Hello,

We make storage racks and handling gear, and sell them from a catalogue to small factories and parts stores. Our customers still push loaded racks by hand. We would like to offer them a lifting automated guided vehicle that drives under a rack, lifts it, carries it and sets it down. We expect to sell 150 a year.

A loaded rack weighs up to 1,000 kg. Its centre of mass lies within 100 mm of its middle and up to 500 mm above its underside. That underside is 380 mm above the floor, with 1,100 mm clear between the legs, and has two 40 mm locating holes, 700 mm apart across the direction of travel. The vehicle must not stick out beyond the rack's 1,200 mm length. The legs must hang at least 20 mm off the floor, and lifting may take 10 s.

It should travel at 0.5 m/s or more with a full rack, turn on the spot, and work an eight-hour shift on one charge, moving about half the time. Floors are indoor, dry, level concrete with steps of up to 2 mm at the joints. They carry 50 mm magnetic guide tape and radio tags. Our charging stand gives 48 V and 50 A through two sprung contacts, 176 and 228 mm above the floor, which reach out 150 mm to the vehicle's left side. Its infrared link sits at 56 mm.

People walk in the same aisles, so please work to ISO 3691-4. If a vehicle dies under a rack, one person must be able to lower the load and push the vehicle away. For repair it hangs from a small workshop hoist, so it may weigh 280 kg at most.

We have machining, sheet metal, welding and assembly in house, and regular suppliers for castings, plastics, rubber, extrusions, plating, electronics and drives.

Kind regards

---

**Fitting under the rack**

The rack's underside at 380 mm fixes the heights. I put the deck at 355 lowered, with two locating studs 11 high, so the vehicle passes under with 14 mm to spare. A stroke of 50 brings the deck to 405 and the legs 25 off the floor. The studs taper to about 17 mm at the tip, so they still find a 40 mm hole when the vehicle stops 11 mm off.

The lift moves 9.81 kN of rack and about 0.4 kN of deck. A scissor under one actuator is the obvious low lift. But with 600 mm arms and 100 mm of closed height it needs about 10.2 / 0.17 = 60 kN of thrust at the bottom. Four screw jacks on a 630 mm square carry about 2.6 kN each, and leave the middle free for the battery. With the rack 100 mm off both ways, one jack sees about 4.4 kN of its 10 kN.

The deck is aluminium, routed from 30 mm plate, with pockets 20 deep from below. It weighs about 29 kg. In steel it would weigh about 85 kg, and the vehicle would pass 280 kg. If a rack rests on two bearers, each side strip gets 4.9 kN at mid-span. At the pocket's edge that is 704 N m on about 19,300 mm³, or 36 MPa. With the rack 100 mm off to one side, one strip gets 6.5 kN and 48 MPa, against a yield of about 240.

**Four corners at one height**

Four motors kept in step electronically would need four drivers and brakes, and one fault would rack the deck. I use one 750 W servo motor and shafts in an H: a 2:1 bevel gearbox, two cross shafts, two bevel boxes, four link shafts and the jacks' 12:1 worms. The total is 24:1 on a 4 mm lead, so 2,880 rpm gives 8 mm/s and the stroke takes 6.25 s. At 21% efficiency the rated force is 2.39 × 24 × 2π / 0.004 × 0.21 = 18.9 kN, against 10.2 needed. The H's bar sits 40 mm behind the middle, so that the battery fits in front of it.

The screws lock themselves, but should not take side loads. Four 25 mm rods in polymer bushes do that. Switches mark both ends of the stroke. A final limit opens the safety relay 2 mm beyond, and the jacks' own stops come at 5 mm.

**Keeping the drive wheels loaded**

To turn on the spot I put two driven wheels at mid-length, 806 mm apart, with two castors at each end. Six wheels fixed to a stiff frame would leave a drive wheel hanging over a dip. Sprung drive wheels fail differently: springs set for the 2.1 kN that each wheel should carry when laden push down with 4.2 kN, and the empty vehicle weighs only 2.45 kN, so it would rise off its castors.

So each side gets a rocker with the drive wheel at one end and a front castor at the other. Its pivot is 180 mm from the wheel and 177 from the castor's contact, and the two share whatever load arrives. In reverse the castor swings round, its contact lies 233 from the pivot, and the wheel takes 56%. The frame stands on four points: two pivots and two rear castors.

With about 2.0 kN of sprung weight and a centred rack, the rear castors take 11.8 × 180 / 593 = 3.6 kN together, and each pivot 4.1 kN. A rack off-centre both ways can bring 6.3 kN to one pivot. It hangs on two spherical bearings rated 78 kN each. These sit 20 mm either side of the arm's middle. The wheel stands 48 mm outside it and the castor under it, so in reverse the load acts 27 mm outside, and the outer bearing takes 6.3 × 47 / 40 = 7.4 kN. The pin sees that 8 mm from its shoulder, or about 75 MPa on 20 mm.

Rolling at an assumed 2% takes 245 N, and 0.2 m/s² another 250 N: about 500 N, or 25 N m a wheel. A 400 W servo motor through a 40:1 right-angle reducer gives 1.27 × 40 × 0.9 = 46 N m. On a 200 mm wheel, 0.6 m/s is 57 rpm, or 2,290 at the motor. The reducer's own taper rollers, good for 6 kN, carry the wheel, whose worst load, in reverse, is about 3.7 kN. The wheel is a turned aluminium hub with 6 mm of polyurethane moulded onto its grooved rim.

**Frame and skin**

At 150 a year a cast frame would tie us to patterns for a shape that laser-cut plate gives directly. An 8 mm base plate and a 10 mm lift plate are joined by 6 mm webs, which locate by tabs in the base. Welding pulls such a box out of flat, so the seats for jacks, guides and gearboxes are milled afterwards to one plane, 2 mm down.

The sides are bent 3 mm aluminium. The ends have round corners and a recess for controls and scanner, which a brake can't fold. They are vacuum-formed ABS, both from one form, with 1.5 degrees of draft on the flanks and 5 in the recess.

**Current, signals and people**

A 48 V, 50 Ah battery stands under a hatch in the deck. Moving half the time takes about 245 N × 0.6 m/s / 0.7 / 2 = 105 W, and I allow 100 W for electronics: 1.6 kWh a shift out of 2.4. Two copper bars in the left side meet the charging stand. Left and right are meant here as seen by someone facing the control panel. Going forward, the vehicle has the bars on its right, so it must back into the stand to bring them to the left. Tape sensors and scanners at both ends let it do so. A contactor keeps them dead elsewhere.

Stop buttons, safety edges, the scanners' inner zones and the lift's final limit act on a two-channel safety relay, which removes torque and lets the brakes fall in. At about 1 m/s² the vehicle stops from 0.6 m/s in 180 mm, or some 260 with delays, inside a 600 mm field.

Wheel motor leads pass grommets in the webs and hang in a free bow, because the rockers swing 2.8 degrees each way. Other cables run in two ducts beside the battery or are tied to the frame.

**Putting it together**

The frame is welded, milled and coated. Rockers slide in from the sides, then castors, floor sensors and electrics go in. Jacks and gearboxes are bolted down singly and each jack is set to height. The shafts follow sideways, since their couplings have split hubs. Then come the sides, ends, top cover and deck, and last the battery through the hatch. Most service goes through the same hatch or behind the removable sides and ends, with the deck on; a jack needs it off. The reducers' screws, though, are reached only from below, as are those of the castors, the pivot seats and the sides' lower flanges. Stands under the base plate must carry the vehicle for all such work, so that nobody reaches under it on the hoist.

**Check against the brief**

- Rack of 1,000 kg: met by the lift's rated force and the jacks.
- Centre of mass: met. The rear castors would lift with the rack about 217 mm ahead, or about 135 in a brake stop with its mass 500 above the deck. Sideways, the tipping line lies about 320 mm out, or 280 with the rack 100 mm back and a rear castor swung inward.
- Under the rack: met, 366 high over the studs, 953 wide and 1,050 long over the safety edges.
- Locating holes: met, studs 700 apart. Stopping accuracy is to be tested.
- Legs off the floor: met, 25 mm. Lifting time: met, 6.25 s.
- Speed: met, 0.6 m/s. Turning on the spot: met.
- Eight-hour shift: to be tested, as the rolling resistance is assumed.
- Steps of 2 mm: met with a centred rack, where the front castors need 1.4 kN and the grip is 2.1 at a friction of 0.5. With the rack 100 mm back, missed from a standstill: the rear castors need 1.8 kN against about 1.7. Momentum should carry them over, as 1,250 kg at 0.2 m/s hold 25 J and a 2 mm rise under 5.2 kN takes 10. If the vehicle stops against a joint, the controller must back off and take a run; to be tested.
- Tape, tags and charging stand: the stand is met in position and rating, with bars at 176 and 228 mm, the link at 56 and a 100 A contactor for its 50 A, provided that the vehicle backs into the stand; contact to be tested. Whether your lanes let it back in is still to be asked. The tape sensors sit 35 mm above the floor and the tag reader 29; their reading range isn't shown, and must be checked against your tape and tags.
- Dead vehicle: a standby battery releases the brakes, and a 13 mm socket through the right side lowers the load in 150 turns. The pushing force is to be tested.
- Mass: met, 250 kg at most. For the hoist, four eye bolts of 140 kg each are reached through the hatch. That rating is for upright slings, so a spreader frame, which isn't in the model yet, must keep them from leaning.
- ISO 3691-4: missed as it stands. The scanners that fit the recess are obstacle scanners without a safety rating. Safety-rated ones must replace them before release; they are bigger and dearer, and the recess has to be enlarged for them. They must also be placed to watch the flanks in a turn on the spot, which the end recesses hide from the present ones. The gap under the deck also closes from 60 to 10 mm with no skirt, so hands must be kept away while it lowers. A detachable folding bellows round the deck must also close the gap before release; how it packs into 10 mm has to be worked out. The model still has the obstacle scanners and the recess that fits them, and has no bellows.

One more point stays open: with the rack 100 mm back, the drive wheels carry only about 29% of the weight, hence the miss at the steps. If the run-up doesn't cure it, larger rear castors must go in before release; at 125 mm they would need 1.4 kN. This is a vehicle for level floors, not for ramps or kerbs.

design.py (build123d, millimetres) builds the pieces and their assembly, and ends with product, the parts list, where each made piece names the folder of its shop programs. Its other words: bodies: what moves as one, the first standing still; joins: how the copies of a body hold; joints: a tree, each at 0 in the pose drawn; stops: copies that meet at the end of a range; couples: gears, screws, belts and cables; rolls: how it runs on the floor; cables: drawn only; order: each copy with the way it comes from, and how far; show: about six seconds of the product at work; along: threaded on before the wire is fixed; carries: the load of its use; yearly: how many are made in a year; spec: the ratings, loads, sizes and flows of such a product; drives: what moves each axis; tools: tool points with their payload. Part 1 of 4:

FILE: design.py
"""Lifting automated guided vehicle for 1,000 kg: two drive wheels on rockers, four castors, and a deck on four screw jacks in an H.

x runs across the vehicle, y along its travel with the control panel at -y, z up from the floor.
"""
import functools
import math

from build123d import *


# ---------------------------------------------------------------- shell
HALF_W, HALF_L = 460, 510
CORNER_R, NOSE_R = 110, 2300  # the corners, and the bow of each end
SKIRT_Z, TOP_Z = 26, 313
BEVEL, BEVEL_R = 18, 7
SKIN, SKIN_BEND = 3, 4
SEAM_Y, SEAM_GAP = 356, 0.6  # butt seam between the formed ends and the bent sides
RECESS_Y, LEDGE_Z, STEP_Z, BROW_Z, CHEEK_X = 476, 68, 148, 259, 293
RECESS_DRAFT, RECESS_CORNER_R, RECESS_FLOOR_R, RECESS_MOUTH_R = 5, 14, 3, 6
SIDE_DRAFT = 1.5  # of a formed end, between its corner and the seam
CORNER_X = HALF_W - CORNER_R - 0.5
NOSE_ANGLE = math.degrees(math.asin(CORNER_X / (NOSE_R - CORNER_R)))
CORNER_Y = HALF_L - NOSE_R + (NOSE_R - CORNER_R) * math.cos(math.radians(NOSE_ANGLE))
FLANGE_X, SKIRT_FLANGE_X = 392, 432  # inner edges of the sides' flanges
SIDE_SCREW_X, SIDE_SCREW_PITCH = 428, 174  # a driver passes the deck's edge
SIDE_SCREW_Y = [k * SIDE_SCREW_PITCH for k in range(-2, 3)]
SKIRT_SCREW_X, SKIRT_SCREW_Y = 441, (-290, -140, 140, 210)  # from below
SIDE_SECTION = [(-SKIRT_FLANGE_X, SKIRT_Z + SKIN / 2), (SKIN / 2 - HALF_W, SKIRT_Z + SKIN / 2), (SKIN / 2 - HALF_W, TOP_Z - BEVEL - SKIN / 2 * math.tan(math.pi / 8)),
                (BEVEL - HALF_W + SKIN / 2 * math.tan(math.pi / 8), TOP_Z - SKIN / 2), (-FLANGE_X, TOP_Z - SKIN / 2)]
LAMP_ANGLE, LAMP_Z, LAMP_W, LAMP_H, LAMP_R = 41.5, 226, 162, 50, 6
LENS_PLAY, LENS_R = 0.2, 9
LIP_H, LIP_ANGLE = LAMP_H + 20, 79  # the clear strip behind a light window, which laps the shell above and below
SEAM_STRIP, SEAM_LAP, SEAM_STRIP_Z, SEAM_STRIP_ANGLE = (24, 250), 8, 165, 1  # bonded inside an end's flank, it tucks behind the side
LAMP_BOARD, LAMP_BOARD_PITCH, LAMP_REACH = (100, 30), 88, 60
CHARGE_Y, CHARGE_Z, CHARGE_W, CHARGE_H, CHARGE_T = 286, 202, 120, 104, 15
BAR_H, BAR_T, BAR_PITCH, BAR_SCREW_PITCH = 18, 4, 52, 90
CHARGE_BACK_X = 1 - HALF_W + CHARGE_T
BAR_PLAY, CHARGE_THREAD = 0.4, (4, 10)
TERMINAL_D, TERMINAL_SPIGOT, TERMINAL_PROUD, TERMINAL_THREAD, BRAZE_GAP = 12, 8, 6, (6, 10), 0.08  # the copper post behind each bar
CHARGE_FIXINGS = [(u, v) for u in (-22, 22) for v in (-44, 44)]
LINK_Y, LINK_Z, LINK_W, LINK_H = 296, 56, 70, 26  # window of the infrared link to the charger
EDGE_Y, EDGE_Z, EDGE_H, EDGE_D, EDGE_CAP = 338, 33, 20, 15, 18  # safety edge: it stands 9 ahead of the scanner, and switches within 4
RAIL_H, RAIL_T, RAIL_BARB = 16, 2.5, 0.8  # the dovetail rail that it clips onto
RAIL_HALF = [(0, RAIL_H / 2 - RAIL_BARB), (RAIL_T - 1.2, RAIL_H / 2), (RAIL_T, RAIL_H / 2 - RAIL_BARB)]
RAIL_SECTION = RAIL_HALF + [(u, -v) for u, v in RAIL_HALF[::-1]]
EDGE_LEAD_ANGLE, EDGE_LEAD_Z, EDGE_LEAD_D, EDGE_LEAD_SLOT = 4, EDGE_Z, 5.5, (14, 120)  # the way for its cable
COVER_W, COVER_L, COVER_R, COVER_T, COVER_OPENING = 838, 810, 50, 2, (456, 340)
LID_KNOBS, KNOB = [(-150, 0), (150, 0)], (20, 18, 6, 11)  # the service lid's ball knobs: diameter, height, thread and its depth
LID, LID_SCREWS, CLINCH_D = (486, 356, 18), [(x, y) for x in (-236, 236) for y in (-150, 0, 150)], 5.4  # over that opening; it comes out through the hatch
COVER_SIDE_SCREWS = [(x, y) for x in (-402, 402) for y in (-262, 0, 262)]
COVER_END_SCREWS = [(x, y) for y in (-375, 375) for x in (-240, 0, 240)]
# The cover's screws have hexagon heads, for a spanner in the gap under the lowered deck. Sides and ends have open slots for them, and slide out once they are slackened.
COVER_SLOT = 6
SWITCH_Y, SWITCH_Z, SWITCH_WINDOW, HAND_HOLE = 300, 150, 62, 25  # in the right side: the main switch, and the way to the lift's hand shaft
SWITCH_CUP, SWITCH_BODY, SWITCH_SCREWS = (76, 24), (50, 28), [(u, v) for u in (-30, 30) for v in (-30, 30)]  # across and deep
SWITCH_X = HALF_W - SKIN - 2 - SWITCH_CUP[1]  # the face of its bracket

# ---------------------------------------------------------------- control panel and scanner
PANEL_W, PANEL_H, PANEL_T, PANEL_Z = 508, 86, 2, 207
PANEL_SCREWS = [(k * 121, v) for v in (-35, 35) for k in range(-2, 3)]
CONTROL_PITCH = 60
STOP_X, *BUTTON_X, MODE_X, POWER_X = [k * CONTROL_PITCH - 210 for k in range(6)]
CALL_AT, SPARE_AT, SPARE_D = (140, 20), (205, 0), 13
RELEASE_X, INLET_X, SERVICE_X, SOUNDER_X = -105, 0, 105, -STOP_X  # at the far end: brake release key, charging socket, service socket and sounder
PANEL_OPENING, BACKING_T = (468, 50), 3
SCANNER_Z, SCANNER_W, SCANNER_D, SCANNER_H, SCANNER_HEAD = 81, 54, 38, 42, (38, 31)
SCANNER_PLATE = (66, 77, 2)
SCANNER_SCREWS = [(u, SCANNER_Z + v) for u in (-18, 18) for v in (9, 30)]
SCANNER_LEAD_Z, SCANNER_LEAD_D = SCANNER_Z + 20, 14

# ---------------------------------------------------------------- deck
DECK_W, DECK_L, DECK_T, DECK_Z = 850, 800, 30, 355
DECK_CUT, DECK_BLEND = 36, 30
HATCH_W, HATCH_L, HATCH_T, HATCH_R, HATCH_LEDGE = 530, 400, 8, 10, 20
HATCH_SCREWS = [(i * (HATCH_W - HATCH_LEDGE) / 2, j * (HATCH_L - HATCH_LEDGE) / 2) for i in (-1, 0, 1) for j in (-1, 0, 1) if i or j]
DECK_POCKETS = [((i * x, j * y), size) for (x, y), size in (((135, 297), (250, 160)), ((375, 98), (60, 140))) for i in (-1, 1) for j in (-1, 1)]
POCKET_DEPTH, POCKET_R = 20, 14
STUD_X, STUD_FLATS, STUD_H, STUD_THREAD = 350, 19, 11, (12, 16)
HATCH_THREAD, FLAG_THREAD, THREAD_SPARE = (4, 10), (4, 12), 3  # size and depth; what a hole is tapped beyond its stud
JACK_XY, HEAD_PCD = 315, 64
STROKE, FINAL_LIMIT, OVERRUN = 50, 2, 5  # past each end of the stroke come the final limit, and then the jacks' own stops

# ---------------------------------------------------------------- frame, all
BASE_T, WEB_T, LIFT_T, FACING = 8, 6, 10, 2
BASE_Z, LAND_Z = SKIRT_Z + SKIN + BASE_T, 207  # top faces of the base plate and the lift plate
LIFT_Z = LAND_Z - FACING  # the seats of jacks, guides and gearboxes, milled to one plane after welding
WEB_H, RIB_H = LAND_Z - LIFT_T - BASE_Z, 40
BASE_HALF_W = HALF_W - SKIN - SKIN_BEND - 1
WEB_X, CROSS_WEB_Y, GUSSET_Y, GUSSET_W, GUSSET_FOOT = 230, (-345, 275), 275, 102, 42
CROSS_WINDOW_X, CROSS_WINDOW_Z, CROSS_WINDOW, CROSS_WINDOW_R = 122, 135, (194, 80), 15
# The frame stands on the two pivots and the two rear castors. Each pivot lies midway between its drive wheel and its castor's contact, which so share its load.
PIVOT_Y, PIVOT_Z, PIVOT_BAY = -180, 112, 84
RIB_Y, PIVOT_GUSSET_Y = PIVOT_Y - PIVOT_BAY / 2, PIVOT_Y + PIVOT_BAY / 2  # before and behind the pivot seats
RIB_HALF_L, RIB_SLOPE, BEAM_H = 430, 50, 60
TAB_L, TAB_H, SLOT_PLAY = 30, 6, 0.6
WEB_TABS, CROSS_TABS, RIB_TABS = (-258, 0, 230), (-140, 140), (-290, 290)
LIFT_RAIL_X, LIFT_HALF_L, BRIDGE_Y, BRIDGE_W = (197, 370), 390, 40, 80
FACED_X, FACED_BRIDGE = 238, 96  # the rails are faced from here outward, and the bridge over this width
WHEEL_NOTCH, REDUCER_NOTCH, CASTOR_HOLE = (368, 190), (254, 116), 160  # a notch: its inner edge and its length
EDGE_SCREW_ANGLES, CORNER_SCREW_ANGLE = (-7.5, 0, 7.5), 62
PILLAR_AT, PILLAR_FLATS, EAR_W = (412, 198), 17, 36  # the pillars stand on ears of the lift plate, and leave the rockers' way out free
RING_T, RING_OUT, RING_IN, RING_R = 6, (872, 880), (780, 724), 86
RING_Z = TOP_Z - SKIN - RING_T
EYES = [(x, y) for x in (-211, 211) for y in (-70, 130)]  # slings reach them through the hatch
SWITCH_SECTION = [(SWITCH_X - 46, BASE_Z + 1.5), (SWITCH_X - 1.5, BASE_Z + 1.5), (SWITCH_X - 1.5, SWITCH_Z + SWITCH_CUP[0] / 2)]
SWITCH_FOOT_SCREWS = [(SWITCH_X - 30, SWITCH_Y + v) for v in (-24, 24)]
CHARGE_SECTION = [(CHARGE_BACK_X + u, z) for u, z in [(56, BASE_Z + 1.5), (1.5, BASE_Z + 1.5), (1.5, RING_Z - 1.5), (36, RING_Z - 1.5)]]  # from the base plate up to the top ring

# ---------------------------------------------------------------- running gear, all
WHEEL_D, WHEEL_W, TREAD, WHEEL_X = 200, 50, 6, 378  # WHEEL_X: the inner face
HUB_WEB, HUB_RIM, WHEEL_PILOT, WHEEL_PCD = (20, 32), 9, 40, 63
RIM_GROOVE, RIM_GROOVE_Z = (4, 1.5), (8, 19, 31, 42)  # they key the tread to the rim
AXLE_Z, REDUCER_X, REDUCER, REDUCER_L, DRIVE_RATIO = WHEEL_D / 2, 310, 96, 115, 40
REDUCER_SCREWS, REDUCER_DOWELS = [[(u, v) for u in row for v in (-36, 36)] for row in ((-35, 20), (-7.5,))]
MOUNT_T, ARM_T, ARM_X = 10, 20, 355
PIN_D, PIN_SEAT_D, PIN_COLLAR = 20, 24, 28  # in the bearings, in the arm, and against the arm
ARM_LOW, ARM_HIGH = 83, 151
CASTOR_H, CASTOR_D, CASTOR_W, CASTOR_TRAIL, CASTOR_PLATE, CASTOR_PITCH = 110, 75, 66, 28, (130, 105, 6), (105, 80)
PAD = (134, 110, 12)
FRONT_CASTOR_Y, BEAM_Y, BEAM_CASTOR_X = -385, 385, 240
SEAT_T, SEAT_R, SEAT_FOOT, SEAT_SCREW_Y, SEAT_THREAD = 20, 28, 64, (-21, 21), (8, 15)
SEAT_GAP, SEAT_DOWEL_L = ARM_T / 2 + 2, 14  # the pin's shoulders set the gap, and take an arm of up to 22
BUFFER_D, BUFFER_H, BUFFER_Y, ROCKER_SWING = 30, 40, PIVOT_Y - 110, 2.8  # under the front jacks: a load far forward passes straight to the castors
BUFFER_STUD = (8, 7)
GUARD_L, GUARD_SCREWS = 160, [(354, v) for v in (-55, 55)]
GUARD_SECTION = [(344, LIFT_Z + 0.75), (368, LIFT_Z + 0.75), (368, 218), (438, 218), (438, 160)]
DRIVE_MOTOR = dict(flange=60, pilot=50, pcd=70, screw=5, shaft=14, key=5, length=140)  # 400 W servo, 60 mm frame
LIFT_MOTOR = dict(flange=80, pilot=70, pcd=90, screw=6, shaft=19, key=6, length=165)  # 750 W servo, 80 mm frame
MOTOR_FLANGE_T, MOTOR_SHAFT_L = 8, 30

# ---------------------------------------------------------------- lift, all
SCREW_D, SCREW_LEAD, SCREW_ROOT = 20, 4, 15.5  # ISO 2904 Tr20 x 4
WORM_RATIO, WORM_X, WORM_Z = 12, 37.5, 40  # the worm's place is from the screw's axis and the jack's foot
JACK_HALF, JACK_BACK, JACK_H, FOOT_HALF, FOOT_T, CAP_T, CAP_BOSS = 44, 65, 73, 70, 10, 8, 3
FOOT_SCREWS = [(u, v) for u in (-30, 8) for v in (-60, 60)]
JACK_PILOT, PILOT_PLAY, PILOT_LEAD, ESCAPE_COLLAR = 40, 0.04, 0.8, 6
JACK_TUBE = (38, STROKE + 2 * OVERRUN + ESCAPE_COLLAR + 4)  # with the head down on its stop, the collar is 1.5 over the tube's floor
HEAD_D, HEAD_T, HEAD_HUB, JOURNAL_D, JOURNAL_L, CROSS_PIN, CROSS_PIN_L = 80, 10, 36, 15, 22, 5, 35
HEAD_Z = LIFT_Z + JACK_H + CAP_T + CAP_BOSS + OVERRUN  # underside of the hub
SCREW_Z = LIFT_Z - STROKE - OVERRUN  # lower end of the thread
SCREW_L, THREAD_L = HEAD_Z + JOURNAL_L - SCREW_Z, HEAD_Z - SCREW_Z - 4
SHAFT_X, SHAFT_Z = JACK_XY - WORM_X, LIFT_Z + WORM_Z
SHAFT_D, SHAFT_END, SHAFT_END_L, KEY, KEY_L, KEY_DEPTH = 16, 14, 20, 5, 14, 3  # DIN 6885 A keys
COUPLING_D, COUPLING_L, COUPLING_JAWS, COUPLING_GAP = 32, 54, 14, 16  # COUPLING_GAP: between the shaft ends
CAP_SPLIT, CAP_SEAT, CAP_SCREWS = 0.5, 4, [(v, (COUPLING_L + COUPLING_JAWS) / 4) for v in (-11, 11)]  # the half shell of each hub
HAND_HEXAGON = (13, 15)  # on a bevel box's fourth shaft: across flats, and length
WORM_SHOULDER, BOX, BOX_H, BOX_PITCH, BOX_SHOULDER, BOX_SNOUT, GEARBOX, GEARBOX_SHOULDER, GEARBOX_L = 56, 70, 80, 54, 40, 63.5, 80, 45, 90
LINK_L, SHORT_LINK_L = [JACK_XY + y - WORM_SHOULDER - BOX_SHOULDER - 2 * (SHAFT_END_L + COUPLING_GAP) for y in (BRIDGE_Y, -BRIDGE_Y)]
CROSS_L = SHAFT_X - BOX_SNOUT - GEARBOX_SHOULDER - 2 * (SHAFT_END_L + COUPLING_GAP)
GEARBOX_RATIO = 2
GUIDE_AT, ROD_D, ROD_L, ROD_THREAD, ROD_SEAT, ROD_PLAY = (328, 205), 25, 143, (12, 16), 3, 0.15  # ROD_SEAT: how deep a rod is piloted in the deck
SLEEVE_D, SLEEVE_H, SLEEVE_FLANGE, SLEEVE_PILOT, SLEEVE_PCD, BUSH, WIPER = 42, 90, (76, 10), (32, 4), 60, (28, 25), (33, 5)
FLAG_X, FLAG_Y, FLAG_W, FLAG_BAND, FLAG_TRACK, FLAG_WINDOW_W, FLAG_WINDOW_TOP = 310, -120, 72, 12, 16, 24, 308
LIMIT_X, LIMIT_Z, LIMIT_SETTING = 336, 224, 3
LIMIT_REACH = 3  # across its gap of 2, an M12 switch sees metal this far beside its axis: each switching edge stands back by as much
# On the flag's front track the band's lower edge trips the low switch at 0, and its upper edge the high one at the full stroke.
# The final limit, on the rear track, sees metal over the whole stroke and loses it just past either end.
LIMIT_AT = [(FLAG_Y - FLAG_TRACK, LIMIT_Z), (FLAG_Y - FLAG_TRACK, LIMIT_Z + FLAG_BAND + STROKE), (FLAG_Y + FLAG_TRACK, LIMIT_Z + STROKE + FINAL_LIMIT)]
FLAG_WINDOWS = [(FLAG_Y - FLAG_TRACK, LIMIT_Z + FLAG_BAND - LIMIT_REACH), (FLAG_Y + FLAG_TRACK, LIMIT_Z + STROKE + 2 * FINAL_LIMIT - LIMIT_REACH)]  # their lower edges
FLAG_SECTION = [(FLAG_X + 22, DECK_Z - DECK_T - 1), (FLAG_X, DECK_Z - DECK_T - 1), (FLAG_X, LIMIT_Z + LIMIT_REACH)]
FLAG_SCREWS = [(FLAG_X + 13, FLAG_Y + v) for v in (-24, 24)]
LIMIT_SECTION = [(LIMIT_X + 30, LIFT_Z + 1), (LIMIT_X, LIFT_Z + 1), (LIMIT_X, LIMIT_AT[1][1] + 16)]
LIMIT_SCREWS = [(LIMIT_X + 20, FLAG_Y + v) for v in (-30, 30)]

# ---------------------------------------------------------------- electrics, all
BATTERY, BATTERY_Y, TRAY_T = (380, 160, 225), -86, 3  # it stands under the hatch, and lifts straight out
BATTERY_Z = BASE_Z + TRAY_T
TRAY_SECTION = [(s * (BATTERY[1] / 2 + 2), z) for s in (-1, 1) for z in (28, TRAY_T / 2)[::-s]]
FOAM, FOAM_X, FOAM_SQUEEZE = (40, 50, 6), 148, 2  # the pads under the battery clamp
CLAMP_Y, CLAMP_Z = -131, BATTERY_Z + BATTERY[2] + FOAM[2] - FOAM_SQUEEZE
CLAMP_HALF = [(222, LAND_Z + 1), (BATTERY[0] / 2 + 1.5, LAND_Z + 1), (BATTERY[0] / 2 + 1.5, CLAMP_Z + 1)]
CLAMP_SECTION = [(-x, z) for x, z in CLAMP_HALF] + CLAMP_HALF[::-1]
CLAMP_W, CLAMP_SCREWS = 60, [(x, CLAMP_Y + v) for x in (-211, 211) for v in (-16, 16)]
DUCT, DUCT_Y, DUCT_PITCH, DUCT_BACK = (230, 60, 30), -210, 200, 2  # wiring ducts on the long webs
POWER_PLATE, POWER_Y, POWER_POST, POWER_POSTS = (388, 184, 5), 174, 50, [(x, y) for x in (-184, 184) for y in (97, 251)]
POWER_Z = BASE_Z + POWER_POST + POWER_PLATE[2]
DRIVER, DRIVER_PITCH, DRIVER_X = (36, 130, 70), 144, (-158, 158, -112)  # left wheel, right wheel, lift
CONTACTOR_AT, PRECHARGE_AT, CONTACTOR_PITCH = [(82, 226), (-66, 226)], (0, 226), 62  # main, charge
FUSE_AT, FUSE_PITCH, BUS_AT, BUS_PITCH = (-66, 130), 76, (94, 138), 84  # beside the lift motor, under the hatch
DIN_Y, DIN_Z, DIN_L, DIN_PITCH = -260, BASE_Z + POWER_POST, 340, 240  # the 24 V rail, before the battery
STANDBY, CONVERTER, RELAY, RELAY_MODULE, TERMINALS = (80, 110, 84), (40, 125, 90), (45, 112, 90), (22.5, 112, 90), (36, 90, 44)
STANDBY_X, CONVERTER_X, RELAY_X, TERMINALS_X = -128, -58, 0, 96
EXPANSION_X, MONITOR_X = [RELAY_X + RELAY[0] / 2 + k * RELAY_MODULE[0] for k in (0.5, 1.5)]  # plugged onto the safety relay's side
SHELF, SHELF_Y, SHELF_SCREWS = (440, 114, 5), 355, [(x, y) for x in (-210, 210) for y in (312, 376)]
SHELF_NOTCH = (LIFT_MOTOR["flange"] + 16, BRIDGE_Y + GEARBOX_L + LIFT_MOTOR["length"] + MOTOR_SHAFT_L + 3)  # its width and its end: the lift motor is drawn back into it
SHELF_Z = LAND_Z + SHELF[2]
BOARD, BOARD_Y, BOARD_T, BOARD_STANDOFF, STANDOFF_D = (240, 80), 370, 1.6, 10, 4.2
BOARD_HOLES = [(k * 115, v) for k in (-1, 0, 1) for v in (-35, 35)]
SOCKET_PITCH, SOCKET_ROW = 16, 33
SOCKET_ROWS = {  # the keyed sockets along the controller's front and rear edge, from the left; a screw stands in the middle of each row
    -1: ["front left lamp", "halt", "start", "mode", "call", "front scanner", None, "front tape", "battery", "low limit", "high limit", "front right lamp", "supply"],
    1: ["rear left lamp", "infrared", "sounder", "drives", "charge coil", "rear scanner", None, "rear tape", "tag reader", "relay", "radio", "rear right lamp", "service"],
}
SOCKETS = {name: ((k - (len(row) - 1) / 2) * SOCKET_PITCH, side * SOCKET_ROW) for side, row in SOCKET_ROWS.items() for k, name in enumerate(row) if name}
RADIO_X, RADIO_PITCH = 170, 96
TAPE_Y, TAPE_SENSOR, TAPE_WINDOW, TAPE_SCREW_X, TAPE_PITCH = 455, (180, 30, 20), (226, 68), 128, 150
TAPE_Z = BASE_Z + 18  # the sensor's top
TAPE_SECTION = [(x * s, z) for s in (-1, 1) for x, z in [(138, BASE_Z + 1), (110, BASE_Z + 1), (110, TAPE_Z + 1)][::-s]]
READER, READER_Y, READER_PITCH = 70, 140, 104

# ---------------------------------------------------------------- standard parts
PITCH = {3: 0.5, 4: 0.7, 5: 0.8, 6: 1, 8: 1.25, 10: 1.5, 12: 1.75}
CLEAR = {3: 3.4, 4: 4.5, 5: 5.5, 6: 6.6, 8: 9, 10: 11}
KEY_FLATS = {3: 2.5, 4: 3, 5: 4, 6: 5, 8: 6, 10: 8}
CAP_HEAD = {3: 5.5, 4: 7, 5: 8.5, 6: 10, 8: 13, 10: 16}
PIVOT_RING, PIVOT_BALL = (35, 12), (29, 16)  # ISO 12240-1 spherical plain bearing GE 20: diameter and width of its outer and inner ring
DOWEL_D, DOWEL_L = 6, 20  # ISO 2338
UP, DOWN = (Align.CENTER, Align.CENTER, Align.MIN), (Align.CENTER, Align.CENTER, Align.MAX)
SIDES = (-1, 1)
CORNERS = [(i, j) for i in SIDES for j in SIDES]


# ================================================================ features
def spot(origin, z_dir, x_dir=None):
    return Location(Plane(origin=origin, x_dir=x_dir, z_dir=z_dir))


def four(x, y):
    return [(i * x, j * y) for i, j in CORNERS]


def square_on(pcd):
    return four(pcd / 2 * math.sqrt(0.5), pcd / 2 * math.sqrt(0.5))


def around(pcd, count):
    return [(pcd / 2 * math.cos(k * math.tau / count), pcd / 2 * math.sin(k * math.tau / count)) for k in range(count)]


def holes(places, d):
    """Round holes in the sketch at hand."""
    with Locations(*places):
        Circle(d / 2, mode=Mode.SUBTRACT)


def window(place, size, radius):
    with Locations(place):
        RectangleRounded(*size, radius, mode=Mode.SUBTRACT)


def bore(places, d, depth):
    """Holes in the part at hand, going down from each place."""
    with Locations(*places):
        Cylinder(d / 2, depth, align=DOWN, mode=Mode.SUBTRACT)


def tapped(places, d, depth):
    """Blind threads, drilled two pitches deeper."""
    bore(places, d, depth)
    bore(places, round(d - PITCH[d] + 0.01, 1), depth + 2 * PITCH[d])


def countersunk(places, d, depth):
    """Holes for ISO 10642 heads."""
    bore(places, CLEAR[d], depth)
    with Locations(*places):
        Cone(CLEAR[d] / 2, 1.12 * d, 1.12 * d - CLEAR[d] / 2, align=DOWN, mode=Mode.SUBTRACT)


def turn(outside, inside=None):
    """Revolves (diameter, z) points about z; both lists rise in z."""
    inside = inside or [(0, outside[0][1]), (0, outside[-1][1])]
    with BuildSketch(Plane.XZ) as half:
        Polygon(*[(d / 2, z) for d, z in outside + inside[::-1]], align=None)
    revolve(Plane.XZ * half.sketch_local, Axis.Z)


def fold(points, thickness, radius, width, y=0):
    """Bent sheet, width long along y: the (x, z) points run along the middle of its thickness."""
    middle = [Vector(p) for p in points]
    ways = [(b - a).normalized() for a, b in zip(middle, middle[1:])]
    turns = list(zip(ways[:1] + ways, ways + ways[-1:]))
    left = [Vector(0, 0, 1).cross(a + b) * (thickness / 2 / (1 + a.dot(b))) for a, b in turns]
    with BuildSketch() as section:
        Polygon(*[p - n for p, n in zip(middle, left)], *[p + n for p, n in zip(middle, left)][::-1], align=None)
        for p, n, (a, b) in list(zip(middle, left, turns))[1:-1]:
            inward = n if a.cross(b).Z > 0 else -n
            fillet(section.vertices().sort_by_distance(p - inward)[0], radius + thickness)
            fillet(section.vertices().sort_by_distance(p + inward)[0], radius)
    extrude(Plane.XZ.offset(-y - width / 2) * section.sketch, amount=width, dir=(0, -1, 0))


def helical_groove(form, lead, heights):
    """Cuts one right-hand turn of a groove from each height; form is its section as (radius, z) points."""
    with BuildPart() as one_turn:
        with BuildSketch(Plane.XZ):
            Polygon(*form, align=None)
        sweep(path=Edge.make_helix(lead, lead, form[0][0]), is_frenet=True)
    for z in heights:
        add(Pos(0, 0, z) * one_turn.part, mode=Mode.SUBTRACT, clean=False)


def flanks(pitch_d, width, angle, root_d, mouth_d):
    """Section of a groove that is width wide on the pitch diameter and opens toward mouth_d."""
    slope = math.tan(math.radians(angle))
    root, mouth = width / 2 - abs(root_d - pitch_d) / 2 * slope, width / 2 + abs(mouth_d - pitch_d) / 2 * slope
    return [(root_d / 2, -root), (mouth_d / 2, -mouth), (mouth_d / 2, mouth), (root_d / 2, root)]


def keyways(heights):
    """DIN 6885 keyways in a 14 mm shaft end, facing +x."""
    with BuildSketch(Plane.YZ.offset(SHAFT_END / 2 - KEY_DEPTH)) as slots:
        with Locations(*[(0, z) for z in heights]):
            SlotOverall(KEY_L, KEY, rotation=90)
    extrude(Plane.YZ.offset(SHAFT_END / 2 - KEY_DEPTH) * slots.sketch_local, amount=KEY, dir=(1, 0, 0), mode=Mode.SUBTRACT)


# ================================================================ shell
def corner_point(side, angle, inset=0):
    """On the front corner of that side; angle runs from straight ahead to the side."""
    r = CORNER_R - inset
    return side * (CORNER_X + r * math.sin(math.radians(angle))), -CORNER_Y - r * math.cos(math.radians(angle))


def flank_point(side, back, inset=0):
    """On the straight that runs back from a front corner, at y = -back."""
    x, y = corner_point(side, 90 - SIDE_DRAFT, inset)
    return x - side * (y + back) * math.tan(math.radians(SIDE_DRAFT)), -back


def nose_line(inset, back):
    """The plan of the front end, from y = -back on the left to the same on the right."""
    square = 90 - SIDE_DRAFT
    with BuildLine() as line:
        Line(flank_point(-1, back, inset), corner_point(-1, square, inset))
        RadiusArc(corner_point(-1, square, inset), corner_point(-1, NOSE_ANGLE, inset), inset - CORNER_R)
        RadiusArc(corner_point(-1, NOSE_ANGLE, inset), corner_point(1, NOSE_ANGLE, inset), inset - NOSE_R)
        RadiusArc(corner_point(1, NOSE_ANGLE, inset), corner_point(1, square, inset), inset - CORNER_R)
        Line(corner_point(1, square, inset), flank_point(1, back, inset))
    return line.wire()


def nose_face(inset, back):
    with BuildSketch() as plan:
        with BuildLine():
            add(nose_line(inset, back))
            Line(flank_point(-1, back, inset), flank_point(1, back, inset))
        make_face()
    return plan.sketch


def nose_spot(angle, z, inset):
    """On the bow of the front end, pointing outward."""
    way = Vector(math.sin(math.radians(angle)), -math.cos(math.radians(angle)), 0)
    return spot(Vector(0, NOSE_R - HALF_L, z) + way * (NOSE_R - inset), way)


def edge_screw_spots(inset):
    """Where the screws of the front safety edge go in, each pointing outward."""
    z = BASE_Z - BASE_T / 2
    nose = [nose_spot(angle, z, inset) for angle in EDGE_SCREW_ANGLES]
    a = math.radians(CORNER_SCREW_ANGLE)
    return nose + [spot((*corner_point(s, CORNER_SCREW_ANGLE, inset), z), (s * math.sin(a), -math.cos(a), 0)) for s in SIDES]


def lamp_plane(side):
    """At the centre of a front corner, facing out through its light window."""
    a = math.radians(LAMP_ANGLE)
    return Plane(origin=(side * CORNER_X, -CORNER_Y, LAMP_Z), x_dir=(math.cos(a), side * math.sin(a), 0), z_dir=(side * math.sin(a), -math.cos(a), 0))


def panel_opening():
    """The way for the controls through the shell and its backing frame, about the panel's centre."""
    with BuildSketch() as opening:
        RectangleRounded(*PANEL_OPENING, 8)
        with Locations(CALL_AT):
            Circle(15)
        fillet([v for v in opening.vertices() if abs(v.X - CALL_AT[0]) < 16 and abs(v.Y - PANEL_OPENING[1] / 2) < 0.01], 2)
    return opening.sketch


def end_body(inset, back, foot, mouth_r=RECESS_MOUTH_R):
    """The front end as a solid, inset below its outer surface."""
    with BuildPart() as recess:
        with BuildSketch(Plane.XZ.offset(RECESS_Y - inset)) as floor:
            with Locations((0, (LEDGE_Z + STEP_Z) / 2)):
                Rectangle(2 * HALF_W + 100, STEP_Z - LEDGE_Z)
            with Locations((0, (LEDGE_Z + BROW_Z) / 2)):
                Rectangle(2 * CHEEK_X, BROW_Z - LEDGE_Z)
            fillet([v for v in floor.vertices() if abs(v.X) < HALF_W], RECESS_CORNER_R)
            if inset:
                offset(amount=inset * math.tan(math.radians(45 - RECESS_DRAFT / 2)), kind=Kind.INTERSECTION)
        extrude(amount=HALF_L - RECESS_Y + 15, taper=-RECESS_DRAFT)
        fillet(recess.faces().sort_by(Axis.Y)[-1].edges(), RECESS_FLOOR_R + inset)
    with BuildPart() as body:
        extrude(Pos(0, 0, foot) * nose_face(inset, back), amount=TOP_Z - inset - foot, dir=(0, 0, 1))
        chamfer([e for e in body.edges().group_by(Axis.Z)[-1] if e.center().Y < -back - 0.1], BEVEL - inset * (2 - math.sqrt(2)))
        fillet([e for e in body.edges() if e.bounding_box().size.Z < 0.01 and e.center().Z > BROW_Z and e.center().Y < -back - 0.1], BEVEL_R - inset)
        skins = body.part.shell(), recess.part.shell()
        add(recess.part, mode=Mode.SUBTRACT)
        fillet([e for e in body.edges() if all(skin.distance_to(e @ 0.5) < 0.001 for skin in skins)], mouth_r - inset)
    return body.part


def make_end_shell():
    wall = Plane.XZ.offset(RECESS_Y + 1)
    with BuildPart() as shell:
        add(end_body(0, SEAM_Y, SKIRT_Z))
        add(end_body(SKIN, SEAM_Y - 10, SKIRT_Z - 10), mode=Mode.SUBTRACT)
        with BuildSketch(wall):
            with Locations((0, PANEL_Z)):
                add(panel_opening())
            with Locations(*[(u, PANEL_Z + v) for u, v in PANEL_SCREWS]):
                Circle(CLEAR[4] / 2)
            with Locations(*SCANNER_SCREWS):
                Circle(CLEAR[4] / 2)
            with Locations((0, SCANNER_LEAD_Z)):
                Circle(SCANNER_LEAD_D / 2)
        extrude(amount=-SKIN - 2, mode=Mode.SUBTRACT)
        for side in SIDES:
            with BuildSketch(lamp_plane(side).offset(CORNER_R / 2)):
                RectangleRounded(LAMP_W, LAMP_H, LAMP_R)
            extrude(amount=CORNER_R, mode=Mode.SUBTRACT)
        bore(edge_screw_spots(-1), CLEAR[4], SKIN + 2)
        bore([nose_spot(EDGE_LEAD_ANGLE, EDGE_LEAD_Z, -1)], EDGE_LEAD_D, SKIN + 2)
        with Locations(*[(x, y - COVER_SLOT / 2, TOP_Z) for x, y in COVER_END_SCREWS if y < 0]):
            Box(COVER_SLOT, 30, SKIN, align=(Align.CENTER, Align.MIN, Align.MAX), mode=Mode.SUBTRACT)
    return shell.part


def side_panel():
    """As it stands on the left."""
    with BuildPart() as side:
        fold(SIDE_SECTION, SKIN, SKIN_BEND, 2 * (SEAM_Y - SEAM_GAP))
        bore([(-SIDE_SCREW_X, y, TOP_Z) for y in SIDE_SCREW_Y], CLEAR[4], SKIN)
        with BuildSketch(Plane.XY.offset(TOP_Z)):
            for x, y in COVER_SIDE_SCREWS:
                if x < 0:
                    SlotCenterPoint((-FLANGE_X, y), (x, y), COVER_SLOT)
        extrude(amount=-SKIN, mode=Mode.SUBTRACT)
        bore([(-SKIRT_SCREW_X, y, SKIRT_Z + SKIN) for y in SKIRT_SCREW_Y], CLEAR[5], SKIN)
    return side.part


def make_right_side():
    """Drawn on the left, and turned round for the right."""
    with BuildPart() as side:
        add(side_panel())
        bore([spot((-HALF_W, -SWITCH_Y, SWITCH_Z), (-1, 0, 0))], SWITCH_WINDOW, SKIN)
        bore([spot((-HALF_W, -BRIDGE_Y, SHAFT_Z), (-1, 0, 0))], HAND_HOLE, SKIN)
    return side.part


def make_left_side():
    with BuildPart() as side:
        add(side_panel())
        with BuildSketch(Plane.YZ.offset(-HALF_W)):
            with Locations((CHARGE_Y, CHARGE_Z)):
                RectangleRounded(CHARGE_W + 5, CHARGE_H + 5, 2)
            with Locations((LINK_Y, LINK_Z)):
                RectangleRounded(LINK_W, LINK_H, 2)
        extrude(amount=SKIN, mode=Mode.SUBTRACT)
    return side.part


LENS_ANGLE = LAMP_ANGLE + math.degrees(math.asin((LAMP_W / 2 - LENS_PLAY) / CORNER_R)) - NOSE_ANGLE  # the bent part
LENS_TAIL = (LAMP_W / 2 - LENS_PLAY - CORNER_R * math.sin(math.radians(LAMP_ANGLE - NOSE_ANGLE))) / math.cos(math.radians(LAMP_ANGLE - NOSE_ANGLE))


def make_light_window():
    """About the corner's centre: the bend starts on +x, and the flat tail runs to -y."""
    height = LAMP_H - 2 * LENS_PLAY
    with BuildPart() as lens:
        with BuildSketch(Plane.XZ):
            with Locations((CORNER_R - SKIN / 2, 0)):
                Rectangle(SKIN, height)
        revolve(axis=Axis.Z, revolution_arc=LENS_ANGLE)
        with Locations((CORNER_R - SKIN / 2, -LENS_TAIL / 2)):
            Box(SKIN, LENS_TAIL, height)
        fillet([e for e in lens.edges().filter_by(GeomType.LINE) if abs(e.length - SKIN) < 0.01 and abs(e.center().Y) > 1], LENS_R)
    return lens.part


def make_window_lip():
    """About the corner's centre, as the light window that is cemented to it."""
    with BuildPart() as lip:
        with BuildSketch(Plane.XZ):
            with Locations((CORNER_R - 1.5 * SKIN, 0)):
                Rectangle(SKIN, LIP_H)
        revolve(axis=Axis.Z, revolution_arc=LIP_ANGLE)
    return lip.part


def make_seam_strip():
    with BuildPart() as strip:
        with BuildSketch():
            RectangleRounded(*SEAM_STRIP, 3, align=(Align.MIN, Align.CENTER))
        extrude(amount=SKIN)
    return strip.part


def flank_plane(back):
    """Square to the plan's left flank at y = -back, with x pointing outward."""
    return Plane(origin=flank_point(-1, back), x_dir=(-1, 0, 0), z_dir=(0, 1, 0)).rotated((0, 0, SIDE_DRAFT))


def make_edge_rail():
    """It ends at the seams, so that the sides come off behind the safety edge's tails."""
    with BuildSketch() as section:
        Polygon(*RAIL_SECTION, align=None)
    with BuildPart() as rail:
        sweep(flank_plane(SEAM_Y) * section.sketch, path=nose_line(0, SEAM_Y))
        bore([Pos(0, 0, -EDGE_Z) * s for s in edge_screw_spots(-RAIL_T - 1)], CLEAR[4], RAIL_T + 2)
        bore([nose_spot(EDGE_LEAD_ANGLE, EDGE_LEAD_Z - EDGE_Z, -RAIL_T - 1)], EDGE_LEAD_D, RAIL_T + 2)
    return rail.part


def make_top_cover():
    with BuildPart() as cover:
        with BuildSketch():
            RectangleRounded(COVER_W, COVER_L, COVER_R)
            window((0, 0), COVER_OPENING, 20)
            window((FLAG_X, FLAG_Y), (12, FLAG_W + 8), 3)
            holes(four(JACK_XY, JACK_XY), HEAD_D + 6)
            holes(four(*GUIDE_AT), ROD_D + 7)
            holes(COVER_SIDE_SCREWS + COVER_END_SCREWS, CLEAR[5])
            holes(LID_SCREWS, CLINCH_D)
        extrude(amount=COVER_T)
    return cover.part


def make_service_lid():
    """It keeps hands and spills off the shafts and the 48 V parts while the deck is up."""
    with BuildPart() as lid:
        with BuildSketch():
            RectangleRounded(*LID)
            holes(LID_SCREWS, CLEAR[4])
            holes(LID_KNOBS, CLEAR[KNOB[2]])
        extrude(amount=COVER_T)
    return lid.part


def panel_blank():
    with BuildSketch() as blank:
        RectangleRounded(PANEL_W, PANEL_H, 8)
        holes(PANEL_SCREWS, CLEAR[3])
        holes([(STOP_X, 0)], 22.3)  # IEC 60947-5-1 hole for 22 mm controls
    return blank.sketch


def make_control_plate():
    with BuildPart() as plate:
        with BuildSketch():
            add(panel_blank())
            holes([(x, 0) for x in BUTTON_X], 22.3)
            holes([(MODE_X, 0), (POWER_X, 0), CALL_AT], 19.2)
            holes([SPARE_AT], SPARE_D)
        extrude(amount=PANEL_T)
    return plate.part


def make_rear_plate():
    with BuildPart() as plate:
        with BuildSketch():
            add(panel_blank())
            holes([(x, 0) for x in (INLET_X, SERVICE_X, SOUNDER_X)], 22.3)
            holes([(RELEASE_X, 0)], 19.2)
        extrude(amount=PANEL_T)
    return plate.part


def make_backing_frame():
    """Bonded behind the recess: it has the threads for the control plate, and carries the scanner."""
    with BuildPart() as frame:
        with BuildSketch() as flat:
            Rectangle(PANEL_W, PANEL_H)
            Rectangle(SCANNER_PLATE[0], PANEL_Z - SCANNER_Z, align=(Align.CENTER, Align.MAX))
            fillet(flat.vertices(), 6)
            add(panel_opening(), mode=Mode.SUBTRACT)
            holes(PANEL_SCREWS, 3)
            holes([(u, z - PANEL_Z) for u, z in SCANNER_SCREWS], CLEAR[4])
            holes([(0, SCANNER_LEAD_Z - PANEL_Z)], SCANNER_LEAD_D)
        extrude(amount=BACKING_T)
    return frame.part


def make_scanner_plate():
    w, h, t = SCANNER_PLATE
    with BuildPart() as plate:
        with BuildSketch():
            with Locations((0, SCANNER_Z + h / 2)):
                RectangleRounded(w, h, 2)
            holes([(s * w / 2, SCANNER_Z + SCANNER_H + 4) for s in SIDES], 6)
            holes(SCANNER_SCREWS, CLEAR[4])
            holes([(0, SCANNER_LEAD_Z)], SCANNER_LEAD_D)
        extrude(amount=t)
    return plate.part


BAR_SCREWS = [(u * BAR_SCREW_PITCH / 2, v * BAR_PITCH / 2) for u, v in CORNERS]
BAR_TERMINALS, TERMINAL_HOLE = [(0, v * BAR_PITCH / 2) for v in SIDES], TERMINAL_D + 1
TERMINAL_L = TERMINAL_PROUD + CHARGE_T
TERMINAL_PROFILE = [(TERMINAL_D, 0), (TERMINAL_D, TERMINAL_L - BAR_T), (TERMINAL_SPIGOT - BRAZE_GAP, TERMINAL_L - BAR_T), (TERMINAL_SPIGOT - BRAZE_GAP, TERMINAL_L - 0.5),
                    (TERMINAL_SPIGOT - BRAZE_GAP - 1, TERMINAL_L)]


def make_charge_insulator():
    with BuildPart() as block:
        Box(CHARGE_W, CHARGE_H, CHARGE_T, align=UP)
        with Locations(*[(u, v, CHARGE_T) for u, v in BAR_TERMINALS]):
            Box(CHARGE_W, BAR_H + BAR_PLAY, BAR_T, align=DOWN, mode=Mode.SUBTRACT)
        bore([(u, v, CHARGE_T) for u, v in BAR_SCREWS], 4, CHARGE_T)
        bore([(u, v, CHARGE_T) for u, v in BAR_TERMINALS], TERMINAL_HOLE, CHARGE_T)
        tapped([spot((u, v, 0), (0, 0, -1)) for u, v in CHARGE_FIXINGS], *CHARGE_THREAD)
    return block.part


def make_charge_bar():
    with BuildPart() as bar:
        Box(CHARGE_W, BAR_H, BAR_T, align=UP)
        countersunk([(s * BAR_SCREW_PITCH / 2, 0, BAR_T) for s in SIDES], 4, BAR_T)
        bore([(0, 0, BAR_T)], TERMINAL_SPIGOT, BAR_T)
    return bar.part


def make_charge_terminal():
    """Silver-brazed into its bar. The lug is screwed to its end at z = 0, so that no plastic lies in the joint."""
    with BuildPart() as post:
        turn(TERMINAL_PROFILE)
        tapped([spot((0, 0, 0), (0, 0, -1))], *TERMINAL_THREAD)
    return post.part


CHARGE_FOOT_SCREWS = [(CHARGE_BACK_X + 40, CHARGE_Y + v) for v in (-48, 52)]
CHARGE_TOP_SCREWS = [(CHARGE_BACK_X + 24, CHARGE_Y + v) for v in (-40, 40)]
LINK_SCREWS = [(CHARGE_BACK_X + 22, LINK_Y + v) for v in (-32, 32)]


def make_charge_bracket():
    with BuildPart() as bracket:
        fold(CHARGE_SECTION, 3, 3, CHARGE_W + 4, CHARGE_Y)
        with BuildSketch(Plane.YZ.offset(CHARGE_BACK_X)):
            with Locations((CHARGE_Y, CHARGE_Z)):
                RectangleRounded(CHARGE_W - 16, BAR_PITCH + 20, 5)
                with Locations(*CHARGE_FIXINGS):
                    Circle(CLEAR[CHARGE_THREAD[0]] / 2)
            with Locations((LINK_Y, LINK_Z + 6)):
                RectangleRounded(LINK_W - 14, LINK_H - 4, 3)
        extrude(amount=3, mode=Mode.SUBTRACT)
        bore([(x, y, BASE_Z + 3) for x, y in CHARGE_FOOT_SCREWS], CLEAR[6], 3)
        bore([(x, y, BASE_Z + 3) for x, y in LINK_SCREWS] + [(x, y, RING_Z) for x, y in CHARGE_TOP_SCREWS], CLEAR[4], 3)
    return bracket.part


def make_switch_bracket():
    """It holds the main switch to the frame, so that the side comes off without a live lead."""
    face = spot((SWITCH_X, SWITCH_Y, SWITCH_Z), (1, 0, 0), (0, 1, 0))
    with BuildPart() as bracket:
        fold(SWITCH_SECTION, 3, 3, SWITCH_CUP[0], SWITCH_Y)
        bore([face], SWITCH_BODY[0] + 2, 3)
        bore([face * Pos(u, v) for u, v in SWITCH_SCREWS], 4, 3)
        bore([(x, y, BASE_Z + 3) for x, y in SWITCH_FOOT_SCREWS], CLEAR[6], 3)
    return bracket.part


# ================================================================ deck
def deck_outline():
    with BuildSketch() as outline:
        Rectangle(DECK_W, DECK_L)
        chamfer(outline.vertices(), DECK_CUT)
        fillet(outline.vertices(), DECK_BLEND)
    return outline.sketch

DECK_SCREWS = [(x + u, y + v) for x, y in four(JACK_XY, JACK_XY) for u, v in around(HEAD_PCD, 4)]
DECK_COUNTERBORE = (14, 9)
HATCH_REBATE = (HATCH_W + 0.8, HATCH_L + 0.8, HATCH_R + 0.4)
HATCH_OPENING = (HATCH_W - 2 * HATCH_LEDGE, HATCH_L - 2 * HATCH_LEDGE, 20)


def make_deck():
    with BuildPart() as deck:
        with BuildSketch():
            add(deck_outline())
            RectangleRounded(*HATCH_OPENING, mode=Mode.SUBTRACT)
            holes(DECK_SCREWS, CLEAR[8])
        extrude(amount=DECK_T)
        with BuildSketch(Plane.XY.offset(DECK_T)):
            RectangleRounded(*HATCH_REBATE)
        extrude(amount=-HATCH_T, mode=Mode.SUBTRACT)
        with BuildSketch():
            for place, size in DECK_POCKETS:
                with Locations(place):
                    RectangleRounded(*size, POCKET_R)
        extrude(amount=POCKET_DEPTH, mode=Mode.SUBTRACT)
        bore([(x, y, DECK_T) for x, y in DECK_SCREWS], *DECK_COUNTERBORE)
        tapped([(x, y, DECK_T - HATCH_T) for x, y in HATCH_SCREWS], *HATCH_THREAD)
        tapped([(s * STUD_X, 0, DECK_T) for s in SIDES], STUD_THREAD[0], STUD_THREAD[1] + THREAD_SPARE)
        bore([spot((x, y, 0), (0, 0, -1)) for x, y in four(*GUIDE_AT)], ROD_D + PILOT_PLAY, ROD_SEAT)
        tapped([spot((x, y, ROD_SEAT), (0, 0, -1)) for x, y in four(*GUIDE_AT)], ROD_THREAD[0], ROD_THREAD[1] + THREAD_SPARE)
        tapped([spot((x, y, 0), (0, 0, -1)) for x, y in FLAG_SCREWS], *FLAG_THREAD)
    return deck.part


def make_hatch_cover():
    with BuildPart() as cover:
        with BuildSketch():
            RectangleRounded(HATCH_W, HATCH_L, HATCH_R)
        extrude(amount=HATCH_T)
        countersunk([(x, y, HATCH_T) for x, y in HATCH_SCREWS], 4, HATCH_T)
    return cover.part


def threaded_end(d, length):
    """A threaded stud that hangs from z = 0, with its lead-in and relief."""
    p = PITCH[d]
    return [(d - 1.4 * p, -length), (d, 0.7 * p - length), (d, -2 * p), (d - 1.4 * p, -2 * p), (d - 1.4 * p, 0)]


STUD_CORNERS = STUD_FLATS / math.cos(math.pi / 6)
STUD_PROFILE = threaded_end(*STUD_THREAD) + [(STUD_CORNERS + 1, 0), (STUD_CORNERS + 1, STUD_H - 3), (STUD_CORNERS - 5, STUD_H)]


def make_locating_stud():
    with BuildPart() as stud:
        turn(STUD_PROFILE)
        with BuildSketch():
            RegularPolygon(STUD_FLATS / 2, 6, major_radius=False)
        extrude(amount=2 * STUD_H, both=True, mode=Mode.INTERSECT)
    return stud.part


def make_limit_flag():
    with BuildPart() as flag:
        fold(FLAG_SECTION, 2, 2, FLAG_W, FLAG_Y)
        with BuildSketch(Plane.YZ.offset(FLAG_X)):
            for y, z in FLAG_WINDOWS:
                with Locations((y, z)):
                    RectangleRounded(FLAG_WINDOW_W, FLAG_WINDOW_TOP - z, 3, align=(Align.CENTER, Align.MIN))
        extrude(amount=1, both=True, mode=Mode.SUBTRACT)
        bore([(x, y, DECK_Z - DECK_T) for x, y in FLAG_SCREWS], CLEAR[4], 2)
    return flag.part


def make_limit_bracket():
    with BuildPart() as bracket:
        fold(LIMIT_SECTION, 2, 2, FLAG_W + 4, FLAG_Y)
        with BuildSketch(Plane.YZ.offset(LIMIT_X)):
            with Locations(*LIMIT_AT):
                SlotCenterToCenter(LIMIT_SETTING, 12.4, rotation=90)
        extrude(amount=1, both=True, mode=Mode.SUBTRACT)
        bore([(x, y, LIFT_Z + 2) for x, y in LIMIT_SCREWS], CLEAR[5], 2)
    return bracket.part


# ================================================================ frame
SEAT_X, PAD_TOP = SEAT_GAP + SEAT_T / 2, CASTOR_H + PAD[2]
SEAT_SCREWS, SEAT_DOWELS = [[(i * ARM_X + j * SEAT_X, PIVOT_Y + v) for i, j in CORNERS for v in row] for row in (SEAT_SCREW_Y, (0,))]
CASTOR_AT = [(s * ARM_X, FRONT_CASTOR_Y) for s in SIDES] + [(s * BEAM_CASTOR_X, BEAM_Y) for s in SIDES]
ROCKER_BUFFERS = [(s * ARM_X, BUFFER_Y) for s in SIDES]
DIN_POSTS = [(s * DIN_PITCH / 2, DIN_Y) for s in SIDES]
SKIRT_SCREWS = [(s * SKIRT_SCREW_X, -s * y) for s in SIDES for y in SKIRT_SCREW_Y]
READER_SCREWS = [(0, READER_Y + s * READER_PITCH / 2) for s in SIDES]
TIE_HOLES, TIE_D = four(210, 200) + four(210, 290), 8  # in line through lift plate and base plate: for the bolts that hold the frame while it is milled, and then for cable ties


def make_base_plate():
    slot = (TAB_L + SLOT_PLAY, WEB_T + SLOT_PLAY)
    with BuildPart() as plate:
        with BuildSketch():
            add(nose_face(SKIN, 0))
            add(nose_face(SKIN, 0), rotation=180)
            Rectangle(2 * BASE_HALF_W, 2 * HALF_L, mode=Mode.INTERSECT)
            for s in SIDES:
                for x, length in (WHEEL_NOTCH, REDUCER_NOTCH):
                    window((s * (x + 100), 0), (200, length), 10)
                window((0, s * TAPE_Y), TAPE_WINDOW, 8)
                window((-s * NOSE_R * math.sin(math.radians(EDGE_LEAD_ANGLE)), s * HALF_L), EDGE_LEAD_SLOT, 6)
            window((0, READER_Y), (READER + 6, READER + 6), 8)
            with Locations(*[(x, y) for y in CROSS_WEB_Y for x in CROSS_TABS], *[(x, RIB_Y) for x in RIB_TABS]):
                Rectangle(*slot, mode=Mode.SUBTRACT)
            with Locations(*[(s * WEB_X, y) for s in SIDES for y in WEB_TABS]):
                Rectangle(*slot[::-1], mode=Mode.SUBTRACT)
            holes(CASTOR_AT, CASTOR_HOLE)
            holes(SEAT_SCREWS, CLEAR[SEAT_THREAD[0]])
            holes(SEAT_DOWELS, DOWEL_D)
            holes(TIE_HOLES, TIE_D)
            holes(ROCKER_BUFFERS, 8)
            holes(POWER_POSTS + DIN_POSTS + CHARGE_FOOT_SCREWS + SWITCH_FOOT_SCREWS, 6)
            holes(SKIRT_SCREWS + four(TAPE_SCREW_X, TAPE_Y) + READER_SCREWS + LINK_SCREWS, 4)
        extrude(amount=BASE_T)
        tapped([Pos(0, 0, BASE_T - BASE_Z) * Rot(0, 0, a) * s for a in (0, 180) for s in edge_screw_spots(SKIN)], 4, 10)
    return plate.part


def tabs(places):
    with Locations(*[(u, -TAB_H / 2) for u in places]):
        Rectangle(TAB_L, TAB_H)


WEB_CABLE_HOLE = ((92, 122), 50)  # along the web and above the base plate; diameter
WEB_WINDOWS = [((-25, 70), (120, 80), 25), ((185, 70), (110, 80), 25)]
DUCT_SCREWS = [(DUCT_Y + s * DUCT_PITCH / 2, CROSS_WINDOW_Z - BASE_Z) for s in SIDES]


def make_long_web():
    """Its tail stands on the pad of a rear castor."""
    front, rear, sole, toe = CROSS_WEB_Y[0] - 15, CROSS_WEB_Y[1] + 15, PAD_TOP - BASE_Z, BEAM_Y + PAD[1] / 2 - 10
    with BuildPart() as web:
        with BuildSketch():
            Polygon((front, 0), (rear, 0), (rear, sole - 40), (BEAM_Y - PAD[1] / 2, sole), (toe, sole), (toe, sole + 15), (LIFT_HALF_L - 5, WEB_H), (front, WEB_H), align=None)
            tabs(WEB_TABS)
            with Locations((RIB_Y, 0)):
                Rectangle(WEB_T + SLOT_PLAY, 2 * (RIB_H + SLOT_PLAY), mode=Mode.SUBTRACT)
            for opening in WEB_WINDOWS:
                window(*opening)
            holes([WEB_CABLE_HOLE[0]], WEB_CABLE_HOLE[1])
            holes(DUCT_SCREWS, 4)
        extrude(amount=WEB_T)
    return web.part


def make_cross_web():
    with BuildPart() as web:
        with BuildSketch():
            Rectangle(2 * WEB_X - WEB_T, WEB_H, align=(Align.CENTER, Align.MIN))
            tabs(CROSS_TABS)
            for s in SIDES:
                window((s * CROSS_WINDOW_X, CROSS_WINDOW_Z - BASE_Z), CROSS_WINDOW, CROSS_WINDOW_R)
        extrude(amount=WEB_T)
    return web.part


def make_cross_rib():
    with BuildPart() as rib:
        with BuildSketch():
            Trapezoid(2 * RIB_HALF_L, RIB_H, RIB_SLOPE, align=(Align.CENTER, Align.MIN))
            tabs(RIB_TABS)
        extrude(amount=WEB_T)
    return rib.part


def make_castor_beam():
    """Welded between the tails of the long webs, on both rear castors' pads."""
    with BuildPart() as beam:
        with BuildSketch() as flat:
            Rectangle(2 * WEB_X - WEB_T, BEAM_H, align=(Align.CENTER, Align.MIN))
            chamfer(flat.vertices().group_by(Axis.Y)[0], 8)  # clear of the webs' welds
        extrude(amount=WEB_T)
    return beam.part


def make_gusset():
    """Under a jack. It is narrow below, so that a drive motor can be drawn back past it."""
    with BuildPart() as plate:
        with BuildSketch():
            Polygon((0, 0), (GUSSET_FOOT, 0), (GUSSET_FOOT, WEB_H - 52), (GUSSET_W, WEB_H - 12), (GUSSET_W, WEB_H), (0, WEB_H), align=None)
        extrude(amount=WEB_T)
    return plate.part


def make_pivot_gusset():
    """Its toe reaches under the rocker to the outer seat, and takes the pivot's load up into the frame's box."""
    toe = RIB_HALF_L - WEB_X - WEB_T / 2
    with BuildPart() as plate:
        with BuildSketch() as flat:
            Polygon((0, 0), (toe, 0), (toe - RIB_H / math.tan(math.radians(RIB_SLOPE)), RIB_H), (GUSSET_W, RIB_H), (GUSSET_W, WEB_H), (0, WEB_H), align=None)
            fillet(flat.vertices().sort_by_distance((GUSSET_W, RIB_H))[0], 8)
        extrude(amount=WEB_T)
    return plate.part


JACK_SCREWS = [(i * (JACK_XY - u), j * JACK_XY + v) for i, j in CORNERS for u, v in FOOT_SCREWS]
SLEEVE_SCREWS = [(x + u, y + v) for x, y in four(*GUIDE_AT) for u, v in around(SLEEVE_PCD, 4)]
BOX_SCREWS = [(x + u, BRIDGE_Y + v) for x in (0, -SHAFT_X, SHAFT_X) for u, v in four(BOX_PITCH / 2, BOX_PITCH / 2)]
LIFT_PILOTS = {JACK_PILOT: four(JACK_XY, JACK_XY), SLEEVE_PILOT[0]: four(*GUIDE_AT)}
LIFT_THREADS = {8: JACK_SCREWS + ROCKER_BUFFERS + EYES + four(*PILLAR_AT), 6: SLEEVE_SCREWS + BOX_SCREWS + CLAMP_SCREWS,
                5: SHELF_SCREWS + LIMIT_SCREWS + [(s * x, y) for s in SIDES for x, y in GUARD_SCREWS]}
EAR_X = PILLAR_AT[0] + 14


def lift_outline():
    inner, outer = LIFT_RAIL_X
    with BuildSketch() as flat:
        with Locations((0, BRIDGE_Y)):
            Rectangle(2 * inner, BRIDGE_W)
        with GridLocations(inner + outer, 0, 2, 1):
            Rectangle(outer - inner, 2 * LIFT_HALF_L)
        with Locations(*four((outer + EAR_X) / 2, PILLAR_AT[1])):
            Rectangle(EAR_X - outer, EAR_W)
        fillet(flat.vertices(), 6)
        holes(TIE_HOLES, TIE_D)
    return flat.sketch


def make_lift_plate():
    with BuildPart() as plate:
        with BuildSketch():
            add(lift_outline())
            for d, places in (LIFT_PILOTS | LIFT_THREADS).items():
                holes(places, d)
        extrude(amount=LIFT_T)
        with BuildSketch(Plane.XY.offset(LIFT_T)):
            Rectangle(2 * HALF_W, 2 * HALF_L)
            Rectangle(2 * FACED_X, 2 * HALF_L, mode=Mode.SUBTRACT)
            Rectangle(FACED_BRIDGE, 2 * HALF_L)
        extrude(amount=-FACING, mode=Mode.SUBTRACT)
        for d, places in LIFT_PILOTS.items():
            with Locations(*[(x, y, LIFT_T - FACING) for x, y in places]):
                Cone(d / 2, d / 2 + PILOT_LEAD, PILOT_LEAD, align=DOWN, mode=Mode.SUBTRACT)
    return plate.part


def make_battery_tray():
    with BuildPart() as tray:
        fold(TRAY_SECTION, TRAY_T, TRAY_T, BATTERY[0] - 10)
    return tray.part


def make_battery_clamp():
    with BuildPart() as clamp:
        fold(CLAMP_SECTION, 2, 2, CLAMP_W, CLAMP_Y)
        bore([(x, y, LAND_Z + 2) for x, y in CLAMP_SCREWS], CLEAR[6], 2)
    return clamp.part


PILLAR_L, PILLAR_TAP, PILLAR_STUD = RING_Z - LIFT_Z, (6, 14), (8, 10)


def make_pillar():
    with BuildPart() as pillar:
        with BuildSketch():
            RegularPolygon(PILLAR_FLATS / 2, 6, major_radius=False)
        extrude(amount=PILLAR_L)
        turn(threaded_end(*PILLAR_STUD))
        tapped([(0, 0, PILLAR_L)], *PILLAR_TAP)
    return pillar.part


def make_top_ring():
    with BuildPart() as ring:
        with BuildSketch():
            RectangleRounded(*RING_OUT, RING_R)
            window((0, 0), RING_IN, 25)
            holes([(s * SIDE_SCREW_X, y) for s in SIDES for y in SIDE_SCREW_Y] + COVER_SIDE_SCREWS + COVER_END_SCREWS + CHARGE_TOP_SCREWS, 4)
        extrude(amount=RING_T)
        countersunk([(x, y, RING_T) for x, y in four(*PILLAR_AT)], 6, RING_T)
    return ring.part
